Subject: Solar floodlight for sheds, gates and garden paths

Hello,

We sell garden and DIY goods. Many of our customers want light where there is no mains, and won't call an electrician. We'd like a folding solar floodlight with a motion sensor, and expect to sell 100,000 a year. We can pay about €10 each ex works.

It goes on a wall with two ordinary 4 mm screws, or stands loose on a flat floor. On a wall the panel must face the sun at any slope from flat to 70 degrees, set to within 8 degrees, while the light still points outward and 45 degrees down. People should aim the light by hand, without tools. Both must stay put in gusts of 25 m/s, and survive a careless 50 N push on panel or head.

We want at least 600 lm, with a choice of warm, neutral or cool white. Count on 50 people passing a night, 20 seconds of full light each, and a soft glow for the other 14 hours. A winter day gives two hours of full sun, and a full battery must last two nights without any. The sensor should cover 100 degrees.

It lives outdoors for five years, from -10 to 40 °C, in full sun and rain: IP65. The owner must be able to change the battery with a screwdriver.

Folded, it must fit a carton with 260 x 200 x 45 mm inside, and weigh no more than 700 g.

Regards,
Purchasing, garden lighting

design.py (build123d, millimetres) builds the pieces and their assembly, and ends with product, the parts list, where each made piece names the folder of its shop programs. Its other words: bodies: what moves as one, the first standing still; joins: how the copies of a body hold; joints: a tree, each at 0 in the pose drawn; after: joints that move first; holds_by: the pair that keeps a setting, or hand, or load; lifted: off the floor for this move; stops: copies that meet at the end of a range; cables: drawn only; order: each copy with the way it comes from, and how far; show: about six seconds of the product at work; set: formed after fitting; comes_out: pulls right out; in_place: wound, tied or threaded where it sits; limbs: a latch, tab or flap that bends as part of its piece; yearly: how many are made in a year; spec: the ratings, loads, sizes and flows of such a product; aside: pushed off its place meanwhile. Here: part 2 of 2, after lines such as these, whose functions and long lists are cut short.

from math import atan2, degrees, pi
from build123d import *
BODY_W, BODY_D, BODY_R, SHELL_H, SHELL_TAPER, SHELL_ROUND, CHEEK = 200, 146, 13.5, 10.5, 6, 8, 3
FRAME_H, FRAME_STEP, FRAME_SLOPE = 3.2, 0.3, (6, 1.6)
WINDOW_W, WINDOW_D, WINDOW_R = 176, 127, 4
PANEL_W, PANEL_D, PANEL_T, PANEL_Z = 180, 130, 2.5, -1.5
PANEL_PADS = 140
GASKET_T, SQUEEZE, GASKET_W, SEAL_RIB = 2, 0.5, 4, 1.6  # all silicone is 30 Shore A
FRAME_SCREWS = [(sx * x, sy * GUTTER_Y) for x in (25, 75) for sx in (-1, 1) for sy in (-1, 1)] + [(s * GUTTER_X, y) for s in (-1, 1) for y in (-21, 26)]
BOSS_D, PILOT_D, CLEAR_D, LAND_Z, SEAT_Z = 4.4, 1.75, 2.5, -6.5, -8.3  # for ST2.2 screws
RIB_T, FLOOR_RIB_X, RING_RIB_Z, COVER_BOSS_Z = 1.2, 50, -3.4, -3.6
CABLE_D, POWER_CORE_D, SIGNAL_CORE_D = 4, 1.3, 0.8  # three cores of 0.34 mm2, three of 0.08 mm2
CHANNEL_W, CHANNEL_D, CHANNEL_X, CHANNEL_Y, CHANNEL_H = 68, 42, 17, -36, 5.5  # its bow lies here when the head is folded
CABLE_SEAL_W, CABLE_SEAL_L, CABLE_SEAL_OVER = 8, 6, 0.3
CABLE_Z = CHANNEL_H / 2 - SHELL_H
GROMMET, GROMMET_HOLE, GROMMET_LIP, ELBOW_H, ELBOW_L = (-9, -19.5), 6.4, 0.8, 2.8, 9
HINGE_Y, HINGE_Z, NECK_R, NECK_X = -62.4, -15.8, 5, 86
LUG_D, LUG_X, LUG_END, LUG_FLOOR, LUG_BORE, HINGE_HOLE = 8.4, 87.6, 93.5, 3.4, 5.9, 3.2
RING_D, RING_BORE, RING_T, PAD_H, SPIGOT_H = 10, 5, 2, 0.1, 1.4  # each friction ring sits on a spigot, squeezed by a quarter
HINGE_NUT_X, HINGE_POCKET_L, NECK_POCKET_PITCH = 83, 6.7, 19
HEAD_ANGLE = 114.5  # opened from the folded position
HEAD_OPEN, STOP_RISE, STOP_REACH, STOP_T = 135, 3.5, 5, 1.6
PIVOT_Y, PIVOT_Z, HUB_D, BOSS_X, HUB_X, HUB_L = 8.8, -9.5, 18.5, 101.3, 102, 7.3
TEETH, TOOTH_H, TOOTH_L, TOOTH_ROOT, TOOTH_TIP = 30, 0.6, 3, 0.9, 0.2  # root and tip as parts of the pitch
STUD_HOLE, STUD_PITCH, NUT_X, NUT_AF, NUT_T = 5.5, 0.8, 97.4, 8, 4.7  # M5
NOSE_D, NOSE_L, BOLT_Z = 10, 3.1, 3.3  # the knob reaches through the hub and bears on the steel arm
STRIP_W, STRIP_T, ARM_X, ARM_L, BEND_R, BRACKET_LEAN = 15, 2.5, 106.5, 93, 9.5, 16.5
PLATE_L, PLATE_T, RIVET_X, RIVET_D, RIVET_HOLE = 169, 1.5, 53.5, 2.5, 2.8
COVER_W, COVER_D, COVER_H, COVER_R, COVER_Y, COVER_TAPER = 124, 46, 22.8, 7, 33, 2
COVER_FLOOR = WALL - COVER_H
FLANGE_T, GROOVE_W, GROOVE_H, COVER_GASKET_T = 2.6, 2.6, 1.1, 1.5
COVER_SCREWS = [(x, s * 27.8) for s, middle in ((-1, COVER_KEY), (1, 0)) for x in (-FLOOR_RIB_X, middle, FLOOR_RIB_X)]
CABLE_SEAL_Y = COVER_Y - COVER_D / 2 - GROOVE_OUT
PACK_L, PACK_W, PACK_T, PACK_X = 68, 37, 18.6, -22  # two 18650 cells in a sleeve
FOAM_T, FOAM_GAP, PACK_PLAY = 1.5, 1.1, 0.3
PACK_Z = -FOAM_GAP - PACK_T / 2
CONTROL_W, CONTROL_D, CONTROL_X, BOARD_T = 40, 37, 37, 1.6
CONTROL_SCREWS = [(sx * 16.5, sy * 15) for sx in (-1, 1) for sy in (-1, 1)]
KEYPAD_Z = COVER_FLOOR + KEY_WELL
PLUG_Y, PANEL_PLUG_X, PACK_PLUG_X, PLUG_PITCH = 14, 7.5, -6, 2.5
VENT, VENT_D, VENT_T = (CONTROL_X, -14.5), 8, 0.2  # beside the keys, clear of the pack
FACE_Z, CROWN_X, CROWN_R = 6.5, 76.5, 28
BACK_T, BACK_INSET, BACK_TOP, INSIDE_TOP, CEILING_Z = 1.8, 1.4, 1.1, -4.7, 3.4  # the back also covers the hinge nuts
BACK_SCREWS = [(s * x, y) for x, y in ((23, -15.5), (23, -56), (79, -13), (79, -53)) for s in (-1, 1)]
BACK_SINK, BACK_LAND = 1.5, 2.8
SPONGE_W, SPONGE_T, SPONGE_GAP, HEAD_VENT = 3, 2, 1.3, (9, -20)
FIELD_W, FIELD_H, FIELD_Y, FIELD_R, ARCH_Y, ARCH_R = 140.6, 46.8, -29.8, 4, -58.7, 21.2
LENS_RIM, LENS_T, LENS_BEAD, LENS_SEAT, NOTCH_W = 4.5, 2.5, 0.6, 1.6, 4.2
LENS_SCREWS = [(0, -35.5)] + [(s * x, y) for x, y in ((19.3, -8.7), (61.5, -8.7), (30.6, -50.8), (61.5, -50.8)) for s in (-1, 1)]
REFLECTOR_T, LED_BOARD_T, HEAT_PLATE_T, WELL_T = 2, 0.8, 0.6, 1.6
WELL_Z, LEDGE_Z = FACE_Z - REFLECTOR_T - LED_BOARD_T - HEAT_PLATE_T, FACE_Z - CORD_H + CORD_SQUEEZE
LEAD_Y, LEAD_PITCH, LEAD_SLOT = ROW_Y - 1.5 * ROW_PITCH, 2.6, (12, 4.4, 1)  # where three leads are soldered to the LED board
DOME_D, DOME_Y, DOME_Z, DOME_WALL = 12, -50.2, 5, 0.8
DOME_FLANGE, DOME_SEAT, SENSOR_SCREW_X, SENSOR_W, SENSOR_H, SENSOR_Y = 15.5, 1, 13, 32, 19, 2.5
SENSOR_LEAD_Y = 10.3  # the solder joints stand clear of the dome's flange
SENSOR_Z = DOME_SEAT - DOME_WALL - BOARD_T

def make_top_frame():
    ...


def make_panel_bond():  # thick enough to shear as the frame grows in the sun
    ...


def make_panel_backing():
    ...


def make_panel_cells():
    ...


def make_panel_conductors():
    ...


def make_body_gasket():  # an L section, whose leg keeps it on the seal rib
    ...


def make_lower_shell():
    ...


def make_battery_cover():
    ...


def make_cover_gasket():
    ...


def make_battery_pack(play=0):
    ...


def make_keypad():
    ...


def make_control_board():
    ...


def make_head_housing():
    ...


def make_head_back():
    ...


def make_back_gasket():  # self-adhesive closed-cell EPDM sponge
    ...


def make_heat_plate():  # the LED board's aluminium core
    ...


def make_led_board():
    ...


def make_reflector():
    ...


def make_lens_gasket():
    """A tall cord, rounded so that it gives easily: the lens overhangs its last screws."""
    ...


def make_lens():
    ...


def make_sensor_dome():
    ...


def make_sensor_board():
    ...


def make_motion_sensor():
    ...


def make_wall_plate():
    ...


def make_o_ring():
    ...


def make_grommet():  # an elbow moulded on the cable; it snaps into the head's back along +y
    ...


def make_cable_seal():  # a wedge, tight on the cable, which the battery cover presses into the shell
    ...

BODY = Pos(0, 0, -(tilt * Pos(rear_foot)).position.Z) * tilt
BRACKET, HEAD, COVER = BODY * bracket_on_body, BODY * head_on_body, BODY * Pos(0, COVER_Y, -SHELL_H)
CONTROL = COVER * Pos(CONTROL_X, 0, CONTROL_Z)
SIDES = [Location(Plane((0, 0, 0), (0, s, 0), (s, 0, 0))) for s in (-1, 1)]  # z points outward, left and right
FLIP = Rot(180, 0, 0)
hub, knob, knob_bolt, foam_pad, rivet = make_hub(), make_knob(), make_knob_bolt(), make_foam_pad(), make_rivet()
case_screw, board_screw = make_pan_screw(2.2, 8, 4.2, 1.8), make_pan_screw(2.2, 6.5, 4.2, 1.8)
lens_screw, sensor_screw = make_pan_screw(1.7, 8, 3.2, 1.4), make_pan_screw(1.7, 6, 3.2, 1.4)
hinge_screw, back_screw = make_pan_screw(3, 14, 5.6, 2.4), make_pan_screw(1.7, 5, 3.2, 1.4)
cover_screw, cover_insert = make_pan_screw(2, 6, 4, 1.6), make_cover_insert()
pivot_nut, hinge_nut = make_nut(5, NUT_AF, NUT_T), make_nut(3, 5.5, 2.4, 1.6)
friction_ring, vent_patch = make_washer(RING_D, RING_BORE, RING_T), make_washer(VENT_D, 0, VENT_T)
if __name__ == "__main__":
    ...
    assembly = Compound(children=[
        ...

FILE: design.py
        BRACKET * Pos(0, 0, -ARM_L - PLATE_T) * make_wall_plate(),  # Wall plate-1
        *[BRACKET * Pos(s * RIVET_X, 0, STRIP_T - ARM_L) * rivet for s in (-1, 1)],  # Rivet
        *[BRACKET * side * Pos(0, 0, HUB_X) * hub for side in SIDES],  # Hub
        *[BRACKET * side * Pos(0, 0, ARM_X) * knob for side in SIDES],  # Knob
        *[BRACKET * side * Pos(0, 0, ARM_X + BOLT_Z) * knob_bolt for side in SIDES],  # Knob bolt
        BODY * make_lower_shell(),  # Lower shell-1

        *[BODY * Pos(0, PIVOT_Y, PIVOT_Z) * side * Pos(0, 0, NUT_X - NUT_T) * Rot(0, 0, 30) * pivot_nut for side in SIDES],  # Pivot nut
        *[COVER * Pos(x, y) * FLIP * cover_insert for x, y in COVER_SCREWS],  # Cover insert
        BODY * make_top_frame(),  # Top frame-1
        BODY * Pos(0, 0, PANEL_Z + PANEL_T) * make_panel_bond(),  # Panel bond-1
        BODY * Pos(0, 0, PANEL_Z) * make_panel_backing(),  # Solar panel-1
        BODY * Pos(0, 0, PANEL_Z) * make_panel_cells(),  # Solar cells-1
        BODY * Pos(0, 0, PANEL_Z) * make_panel_conductors(),  # Solar conductors-1
        BODY * Pos(0, 0, PANEL_Z - GASKET_T) * make_body_gasket(),  # Body gasket-1
        *[BODY * Pos(x, y, SEAT_Z) * FLIP * case_screw for x, y in FRAME_SCREWS],  # Frame screw
        BODY * Pos(CONTROL_X, CABLE_SEAL_Y + CABLE_SEAL_L / 2, CABLE_Z) * Rot(90, 0, 0) * make_cable_seal(),  # Cable seal-1
        COVER * make_battery_cover(),  # Battery cover-1
        COVER * Pos(0, 0, -GROOVE_H) * make_cover_gasket(),  # Cover gasket-1
        *[COVER * Pos(x, y, -FLANGE_T) * FLIP * cover_screw for x, y in COVER_SCREWS],  # Cover screw
        COVER * Pos(PACK_X, 0, PACK_Z) * make_battery_pack(),  # Battery pack-1
        *[COVER * Pos(PACK_X, 0, z) * foam_pad for z in (-FOAM_T, COVER_FLOOR)],  # Foam pad
        COVER * Pos(*VENT, COVER_FLOOR) * vent_patch,  # Vent patch-1
        COVER * Pos(CONTROL_X, 0, KEYPAD_Z) * make_keypad(),  # Keypad-1
        CONTROL * make_control_board(),  # Control board-1
        *[CONTROL * Pos(x, y, BOARD_T) * board_screw for x, y in CONTROL_SCREWS],  # Board screw
        HEAD * make_head_housing(),  # Head housing-1
        HEAD * Pos(0, 0, -NECK_R) * make_head_back(),  # Head back-1
        HEAD * Pos(0, 0, BACK_T - NECK_R) * make_back_gasket(),  # Back gasket-1
        HEAD * Pos(*HEAD_VENT, BACK_T - NECK_R) * vent_patch,  # Vent patch-2
        HEAD * Pos(*GROMMET, -NECK_R) * Rot(90, 0, 0) * make_grommet(),  # Grommet-1
        *[HEAD * Pos(x, y, BACK_SINK - NECK_R) * FLIP * back_screw for x, y in BACK_SCREWS],  # Back screw
        HEAD * Pos(0, 0, WELL_Z) * make_heat_plate(),  # Heat plate-1
        HEAD * Pos(0, 0, WELL_Z + HEAT_PLATE_T) * make_led_board(),  # LED board-1
        HEAD * Pos(0, 0, FACE_Z - REFLECTOR_T) * make_reflector(),  # Reflector-1
        HEAD * Pos(0, 0, LEDGE_Z) * make_lens_gasket(),  # Lens gasket-1
        HEAD * Pos(0, 0, FACE_Z) * make_lens(),  # Lens-1
        *[HEAD * Pos(x, y, FACE_Z + LENS_SEAT) * lens_screw for x, y in LENS_SCREWS],  # Lens screw
        HEAD * Pos(0, DOME_Y, DOME_SEAT) * make_sensor_dome(),  # Sensor dome-1
        HEAD * Pos(0, DOME_Y, DOME_SEAT + 0.375) * make_o_ring(),  # Dome seal-1
        HEAD * Pos(0, DOME_Y, SENSOR_Z) * make_sensor_board(),  # Sensor board-1
        HEAD * Pos(0, DOME_Y, SENSOR_Z + BOARD_T) * make_motion_sensor(),  # Motion sensor-1
        *[HEAD * Pos(s * SENSOR_SCREW_X, DOME_Y, SENSOR_Z) * FLIP * sensor_screw for s in (-1, 1)],  # Sensor screw
        *[HEAD * side * Pos(0, 0, HINGE_NUT_X) * FLIP * Rot(0, 0, 30) * hinge_nut for side in SIDES],  # Hinge nut
        *[HEAD * side * Pos(0, 0, NECK_X + PAD_H) * friction_ring for side in SIDES],  # Friction ring
        *[HEAD * side * Pos(0, 0, LUG_X + LUG_FLOOR) * hinge_screw for side in SIDES],  # Hinge screw
    ])


def copies(name, count):
    return [f"{name}-{k + 1}" for k in range(count)]


def spot(frame, *point):
    return list((frame * Pos(*point)).position)


def way(frame, *direction):
    return list((frame * Pos(*direction)).position - frame.position)


def made(name, material, finish):
    return {name: {"folder": name.lower().replace(" ", "_"), "material": material, "finish": finish}}


def put(names, frame, direction, travel=30):
    return {"put": names, "from": way(frame, *direction), "travel": travel}


def cable(d, finish, *legs):
    """Each leg: a body, its frame, a point and the cable's heading there."""
    return {"d": d, "finish": finish, "through": [[body, spot(frame, *at), way(frame, *heading)] for body, frame, at, heading in legs]}


UP, DOWN, LEFT, RIGHT, FORE, AFT = (0, 0, 1), (0, 0, -1), (-1, 0, 0), (1, 0, 0), (0, -1, 0), (0, 1, 0)
BLACK, STAINLESS = "#262428 plastic", {"material": "stainless steel 304", "finish": "stainless steel"}
PANEL = f"solar panel 5.5 V 3 W, {PANEL_W} x {PANEL_D} x {PANEL_T}, laminated"
PLUG_Z = BOARD_T + 7
KNOB_SLACK, ARM_SPRING, ARM_ROOT = 540, 0.4, PLATE_L / 2 + 0.5  # with the knobs slack, each arm springs out by so many degrees as the teeth ride over
ARMS = (("left", -1, 1), ("right", 1, 2))
SHEATH = [  # from the cable's seal along the groove, in a bow through the recess, and into the grommet
    ("body", BODY, (CONTROL_X, CABLE_SEAL_Y + CABLE_SEAL_L / 2, CABLE_Z), FORE),
    ("body", BODY, (CONTROL_X, CHANNEL_Y + CHANNEL_D / 2, CABLE_Z), FORE),
    ("body", BODY, (CONTROL_X - 4, CHANNEL_Y - 6, CABLE_Z), (-1, -1, 0)),
    ("head", HEAD, (GROMMET[0] + ELBOW_L, GROMMET[1], -NECK_R - ELBOW_H), LEFT),
    ("head", HEAD, (GROMMET[0] + ELBOW_H, GROMMET[1], -NECK_R - ELBOW_H), LEFT),
    ("head", HEAD, (*GROMMET, -NECK_R), UP),
    ("head", HEAD, (*GROMMET, BACK_T - NECK_R + 1.4), UP)]

def head_core(pin, d, colour, *ending):
    """One core of the head's cable, from its pin in the plug through the sheath."""
    return cable(d, f"{colour} plastic", ("body", CONTROL, ((pin - 3.5) * PLUG_PITCH, -PLUG_Y, PLUG_Z), UP), *SHEATH, *ending)


product = {
    "name": "Folding solar floodlight",
    "yearly": 100000,
    "pieces": {
        **made("Bracket", "structural steel S355", "black paint"),
        **made("Wall plate", "steel DC01", "black paint"),
        **made("Hub", "PA6-GF30", BLACK),
        **made("Knob", "PA6-GF30", BLACK),
        **made("Lower shell", "ASA", BLACK),
        **made("Top frame", "ASA", BLACK),
        **made("Battery cover", "ASA", BLACK),
        **made("Head housing", "ASA", BLACK),
        **made("Head back", "ASA", BLACK),
        **made("Reflector", "PC", "white plastic"),
        **made("Lens", "PC", "clear"),
        **made("Sensor dome", "HDPE", "#dcdce0 plastic"),
        **made("Body gasket", "silicone", "black rubber"),
        **made("Cover gasket", "silicone", "black rubber"),
        **made("Lens gasket", "silicone", "grey rubber"),
        **made("Keypad", "silicone", "grey rubber"),
        **made("Grommet", "TPE", "black rubber"),
        **made("Cable seal", "silicone", "black rubber"),
        **made("Back gasket", "foam", "black foam"),
        **made("Heat plate", "aluminium 5052-H32", "aluminium"),
        **made("Foam pad", "foam", "black foam"),
        **made("Control board", "FR4", "green"),
        **made("LED board", "FR4", "white"),
        **made("Sensor board", "FR4", "green"),
        "Solar panel": {"bought": PANEL, "material": "fibreglass and epoxy", "finish": "#d2d2d8 plastic", "grams": 90},
        "Solar cells": {"bought": PANEL, "material": "silicon", "finish": "#332f35 plastic", "grams": 10},
        "Solar conductors": {"bought": PANEL, "material": "tinned copper", "finish": "tinned", "grams": 1},
        "Panel bond": {"bought": "elastic polyurethane adhesive sealant, black, UV-stable, 40 Shore A", "material": "polyurethane rubber", "finish": "black rubber", "grams": 0.6},
        "Battery pack": {"bought": "lithium-ion battery pack 3.7 V 3600 mAh, 2 x 18650 in parallel, with protection board, thermistor and plug", "finish": "blue plastic", "grams": 92},
        "Motion sensor": {"bought": "digital pyroelectric PIR sensor, dual element, TO-5, 3 V", "material": "steel", "finish": "nickel", "grams": 0.8},
        "Vent patch": {"bought": "self-adhesive breather membrane 8 mm, on a polyester carrier", "material": "PET", "finish": "white plastic", "grams": 0.02},
        "Friction ring": {"bought": f"rubber washer {RING_BORE} x {RING_D} x {RING_T}, EPDM 70 Shore A", "material": "rubber EPDM", "finish": "black rubber", "grams": 0.15},
        "Dome seal": {"bought": "ORING 12x1", "material": "rubber EPDM"},
        "Rivet": {"bought": "tubular rivet 2.5 x 0.3 x 5, DIN 7340, brass", "material": "brass C260", "finish": "brass", "grams": 0.1, "set": True},
        "Knob bolt": {"bought": "ISO4017 M5x20", "material": "stainless steel 304", "finish": "black"},
        "Pivot nut": {"bought": "ISO4032 M5", **STAINLESS},
        "Hinge screw": {"bought": "ISO7045 M3x14", "material": "stainless steel 304", "finish": "black"},
        "Hinge nut": {"bought": "ISO10511 M3", **STAINLESS},
        "Frame screw": {"bought": "TAPPING 2.2x8", **STAINLESS},
        "Cover screw": {"bought": "ISO7045 M2x6", **STAINLESS},
        "Cover insert": {"bought": "INSERT M2x4", "finish": "brass"},
        "Board screw": {"bought": "TAPPING 2.2x6.5", **STAINLESS},
        "Lens screw": {"bought": "TAPPING 1.7x8", **STAINLESS},
        "Sensor screw": {"bought": "TAPPING 1.7x6", **STAINLESS},
        "Back screw": {"bought": "TAPPING 1.7x5", **STAINLESS},
    },
    "bodies": {
        "bracket": [],
        "body": ["Lower shell-1", "Top frame-1", "Panel bond-1", "Solar panel-1", "Solar cells-1", "Solar conductors-1", "Body gasket-1", "Cable seal-1",
                 "Battery cover-1", "Cover gasket-1", "Battery pack-1", "Vent patch-1", "Keypad-1", "Control board-1", *copies("Foam pad", 2),
                 *copies("Pivot nut", 2), *copies("Frame screw", 12), *copies("Cover screw", 6), *copies("Cover insert", 6), *copies("Board screw", 4)],
        "head": ["Head housing-1", "Head back-1", "Back gasket-1", "Vent patch-2", "Grommet-1", "Heat plate-1", "LED board-1", "Reflector-1",
                 "Lens gasket-1", "Lens-1", "Sensor dome-1", "Dome seal-1", "Sensor board-1", "Motion sensor-1", *copies("Lens screw", 9),
                 *copies("Sensor screw", 2), *copies("Back screw", 8), *copies("Hinge nut", 2), *copies("Friction ring", 2), *copies("Hinge screw", 2)],
        "left knob": ["Knob-1", "Knob bolt-1"],
        "right knob": ["Knob-2", "Knob bolt-2"],
    },
    "joins": [
        ["Solar cells-1", "Solar panel-1", "glue"],  # laminated by the panel's maker
        ["Panel bond-1", "Top frame-1", "glue"], ["Solar panel-1", "Panel bond-1", "glue"],  # the bead is itself the adhesive
        ["LED board-1", "Heat plate-1", "glue"],  # an insulating, heat-conducting film, drawn without thickness
        ["Motion sensor-1", "Sensor board-1", "solder"], ["Grommet-1", "Head back-1", "snap"],
        ["Vent patch-1", "Battery cover-1", "glue"], ["Vent patch-2", "Head back-1", "glue"], ["Back gasket-1", "Head back-1", "glue"],
        ["Foam pad-1", "Lower shell-1", "glue"],
        ["Foam pad-2", "Battery cover-1", "glue"], ["Foam pad-2", "Battery pack-1", "glue"],  # it sticks on both faces: the pack comes away with the cover
        *[[f"Hub-{k}", "Bracket-1", "press"] for k in (1, 2)],
        *[[insert, "Lower shell-1", "press"] for insert in copies("Cover insert", 6)],  # set hot
        *[[f"Knob bolt-{k}", f"Knob-{k}", "overmould"] for k in (1, 2)],
        *[[f"Rivet-{k}", "Wall plate-1", "stake"] for k in (1, 2)],
    ],
    "joints": [
        # With the head folded the body turns all round; with it open, until the head meets the bracket
        {"name": "tilt", "type": "hinge", "on": "bracket", "moves": "body", "at": spot(BRACKET, 0, 0, 0), "axis": RIGHT, "lifted": True,
         "after": {"aim": -HEAD_ANGLE, "left knob": KNOB_SLACK, "right knob": KNOB_SLACK, "left arm": ARM_SPRING, "right arm": ARM_SPRING},
         "holds_by": ["Hub-1", "Lower shell-1"]},
        {"name": "aim", "type": "hinge", "on": "body", "moves": "head", "at": spot(HEAD, 0, 0, 0), "axis": LEFT, "lifted": True,
         "range": [-HEAD_ANGLE, HEAD_OPEN - HEAD_ANGLE], "holds_by": ["Friction ring-1", "Lower shell-1"]},
        *[{"name": f"{side} knob", "type": "screw", "on": "body", "moves": f"{side} knob", "at": spot(BRACKET, s * HUB_X, 0, 0),
           "axis": [s, 0, 0], "pitch": STUD_PITCH, "range": [0, 9 * 360], "comes_out": True} for side, s, _ in ARMS],
    ],
    "limbs": [{"name": f"{side} arm", "of": "Bracket-1", "box": [[min(s * ARM_ROOT, s * 110), -STRIP_W, -ARM_L - 1], [max(s * ARM_ROOT, s * 110), STRIP_W, STRIP_W]],
               "at": spot(BRACKET, s * ARM_ROOT, 0, STRIP_T / 2 - ARM_L), "axis": way(BRACKET, 0, s, 0), "range": [0, ARM_SPRING],
               "with": [f"Hub-{k}"], "after": {f"{side} knob": KNOB_SLACK}} for side, s, k in ARMS],
    "stops": [
        {"joint": "aim", "at": HEAD_OPEN - HEAD_ANGLE, "between": ["Head housing-1", "Lower shell-1"]},
        {"joint": "aim", "at": -HEAD_ANGLE, "between": ["Head housing-1", "Lower shell-1"]},
    ],
    "cables": [
        *[cable(1.2, colour, ("body", BODY, (s * PANEL_PADS / 2, 0, PANEL_Z - 0.6), AFT),
                ("body", BODY, (CONTROL_X + 10 * s, COVER_Y + 2, RING_RIB_Z + 0.8), (-s, 0, 0)),
                ("body", BODY, (CONTROL_X + 4 * s, COVER_Y + 4, -SHELL_H), DOWN),
                ("body", CONTROL, (PANEL_PLUG_X - s, PLUG_Y, PLUG_Z - 1), DOWN)) for s, colour in ((1, "red plastic"), (-1, "black plastic"))],
        *[cable(1.4, colour, ("body", COVER, (PACK_X + PACK_L / 2, 12 + 2 * k, -6), RIGHT),
                ("body", CONTROL, (PACK_PLUG_X + PLUG_PITCH * k - 4, PLUG_Y, PLUG_Z + 3), RIGHT),
                ("body", CONTROL, (PACK_PLUG_X + PLUG_PITCH * k, PLUG_Y, PLUG_Z), DOWN)) for k, colour in ((-1, "red plastic"), (0, "black plastic"), (1, "white plastic"))],
        cable(CABLE_D, "black rubber", *SHEATH),
        *[head_core(pin, POWER_CORE_D, colour, ("head", HEAD, (pad * LEAD_PITCH, LEAD_Y, WELL_Z + HEAT_PLATE_T), UP))  # supply, warm and cool
          for pin, colour, pad in ((1, "red", 0), (2, "yellow", -1), (3, "white", 1))],
        *[head_core(pin, SIGNAL_CORE_D, colour, ("head", HEAD, (pad - 5, DOME_Y + 16, SENSOR_Z - 0.8), FORE),  # the sensor's ground, 3 V and signal
                    ("head", HEAD, (pad * LEAD_PITCH, DOME_Y + SENSOR_LEAD_Y, SENSOR_Z - 0.5), RIGHT))
          for pin, colour, pad in ((4, "black", 1), (5, "blue", -1), (6, "green", 0))],
    ],
    "order": [
        {"put": ["Bracket-1"]},
        put(["Wall plate-1"], BRACKET, DOWN),
        put(copies("Rivet", 2), BRACKET, UP),
        put(copies("Hub", 2), BRACKET, UP),
        {"group": "lamp", "steps": [
            {"put": ["Lower shell-1"]},
            put(copies("Cover insert", 6), BODY, DOWN),
            put([*copies("Pivot nut", 2), "Body gasket-1"], BODY, UP),
            {"group": "panel", "steps": [
                {"put": ["Top frame-1"]},
                {"put": ["Panel bond-1"], "in_place": "poured"},
                put(["Solar panel-1", "Solar cells-1", "Solar conductors-1"], BODY, DOWN)]},
            put(["@panel"], BODY, UP),
            put(copies("Frame screw", 12), BODY, DOWN),
            put(["Foam pad-1"], BODY, DOWN),
            # The head is finished and tested aside, with its cable and plug on it
            {"group": "head", "steps": [
                {"put": ["Head housing-1"]},
                put(["Dome seal-1"], HEAD, DOWN),
                put(["Sensor dome-1"], HEAD, DOWN),
                {"group": "sensor", "steps": [{"put": ["Sensor board-1"]}, put(["Motion sensor-1"], HEAD, UP)]},
                put(["@sensor"], HEAD, DOWN),
                put(copies("Sensor screw", 2), HEAD, DOWN),
                put(copies("Hinge nut", 2), HEAD, DOWN),
                {"group": "back", "steps": [{"put": ["Head back-1"]}, put(["Back gasket-1", "Vent patch-2"], HEAD, UP), put(["Grommet-1"], HEAD, DOWN)]},
                put(["@back"], HEAD, DOWN),
                put(copies("Back screw", 8), HEAD, DOWN),
                {"group": "light", "steps": [{"put": ["Heat plate-1"]}, put(["LED board-1"], HEAD, UP)]},
                put(["@light"], HEAD, UP),
                put(["Reflector-1"], HEAD, UP),
                put(["Lens gasket-1"], HEAD, UP),
                put(["Lens-1"], HEAD, UP),
                put(copies("Lens screw", 9), HEAD, UP),
                put(["Friction ring-1"], HEAD, LEFT),
                put(["Friction ring-2"], HEAD, RIGHT)]},
            {"put": ["@head"], "path": [way(BODY, 0, 15, 0), way(BODY, 0, 0, -30)]},
            put(["Hinge screw-1"], BODY, LEFT),
            put(["Hinge screw-2"], BODY, RIGHT),
            put(["Cable seal-1"], BODY, DOWN),  # the cable is pressed into its groove; its plug passes no hole
            {"group": "cover", "steps": [
                {"put": ["Battery cover-1"]},
                put(["Vent patch-1", "Keypad-1", "Cover gasket-1", "Foam pad-2"], BODY, UP),
                put(["Control board-1"], BODY, UP),
                put(copies("Board screw", 4), BODY, UP),
                put(["Battery pack-1"], BODY, UP)]},
            put(["@cover"], BODY, DOWN),
            put(copies("Cover screw", 6), BODY, DOWN)]},
        {**put(["@lamp"], BRACKET, UP, 100), "aside": {n: [s * 0.7, 0, 0] for side, s, k in ARMS for n in (f"{side} arm", f"Hub-{k}")}},  # the arms spring apart over the teeth
        *[step for _, s, k in ARMS for step in (  # each knob leaves its mould with the bolt in it
            {"group": f"knob {k}", "steps": [{"put": [f"Knob bolt-{k}"]}, put([f"Knob-{k}"], BODY, (s, 0, 0))]},
            put([f"@knob {k}"], BODY, (s, 0, 0)))],
    ],
    "show": [
        {"move": {"left knob": KNOB_SLACK, "right knob": KNOB_SLACK}, "seconds": 0.7},
        {"move": {"left arm": ARM_SPRING, "right arm": ARM_SPRING}, "seconds": 0.1},
        {"move": {"tilt": -2 * 360 / TEETH}, "seconds": 1},
        {"move": {"left arm": 0, "right arm": 0}, "seconds": 0.1},
        {"move": {"left knob": 0, "right knob": 0}, "seconds": 0.7},
        {"move": {"aim": -70}, "seconds": 1},
        {"move": {"aim": -10}, "seconds": 1},
        {"light": True, "seconds": 1.5},
    ],
    "spec": {"volts": 3.7, "watts": 7, "ip": 65, "run_hours": 1.6, "size": [232, None, None],
             "loads": [{"on": "Head back-1", "newtons": 50, "way": way(HEAD, *UP), "at": spot(HEAD, 11, FIELD_Y, -NECK_R)},  # a hand's push
                       {"on": "Top frame-1", "newtons": 50, "way": way(BODY, *DOWN), "at": spot(BODY, 0, -WINDOW_D / 2 - 3, FRAME_H)}]},
}
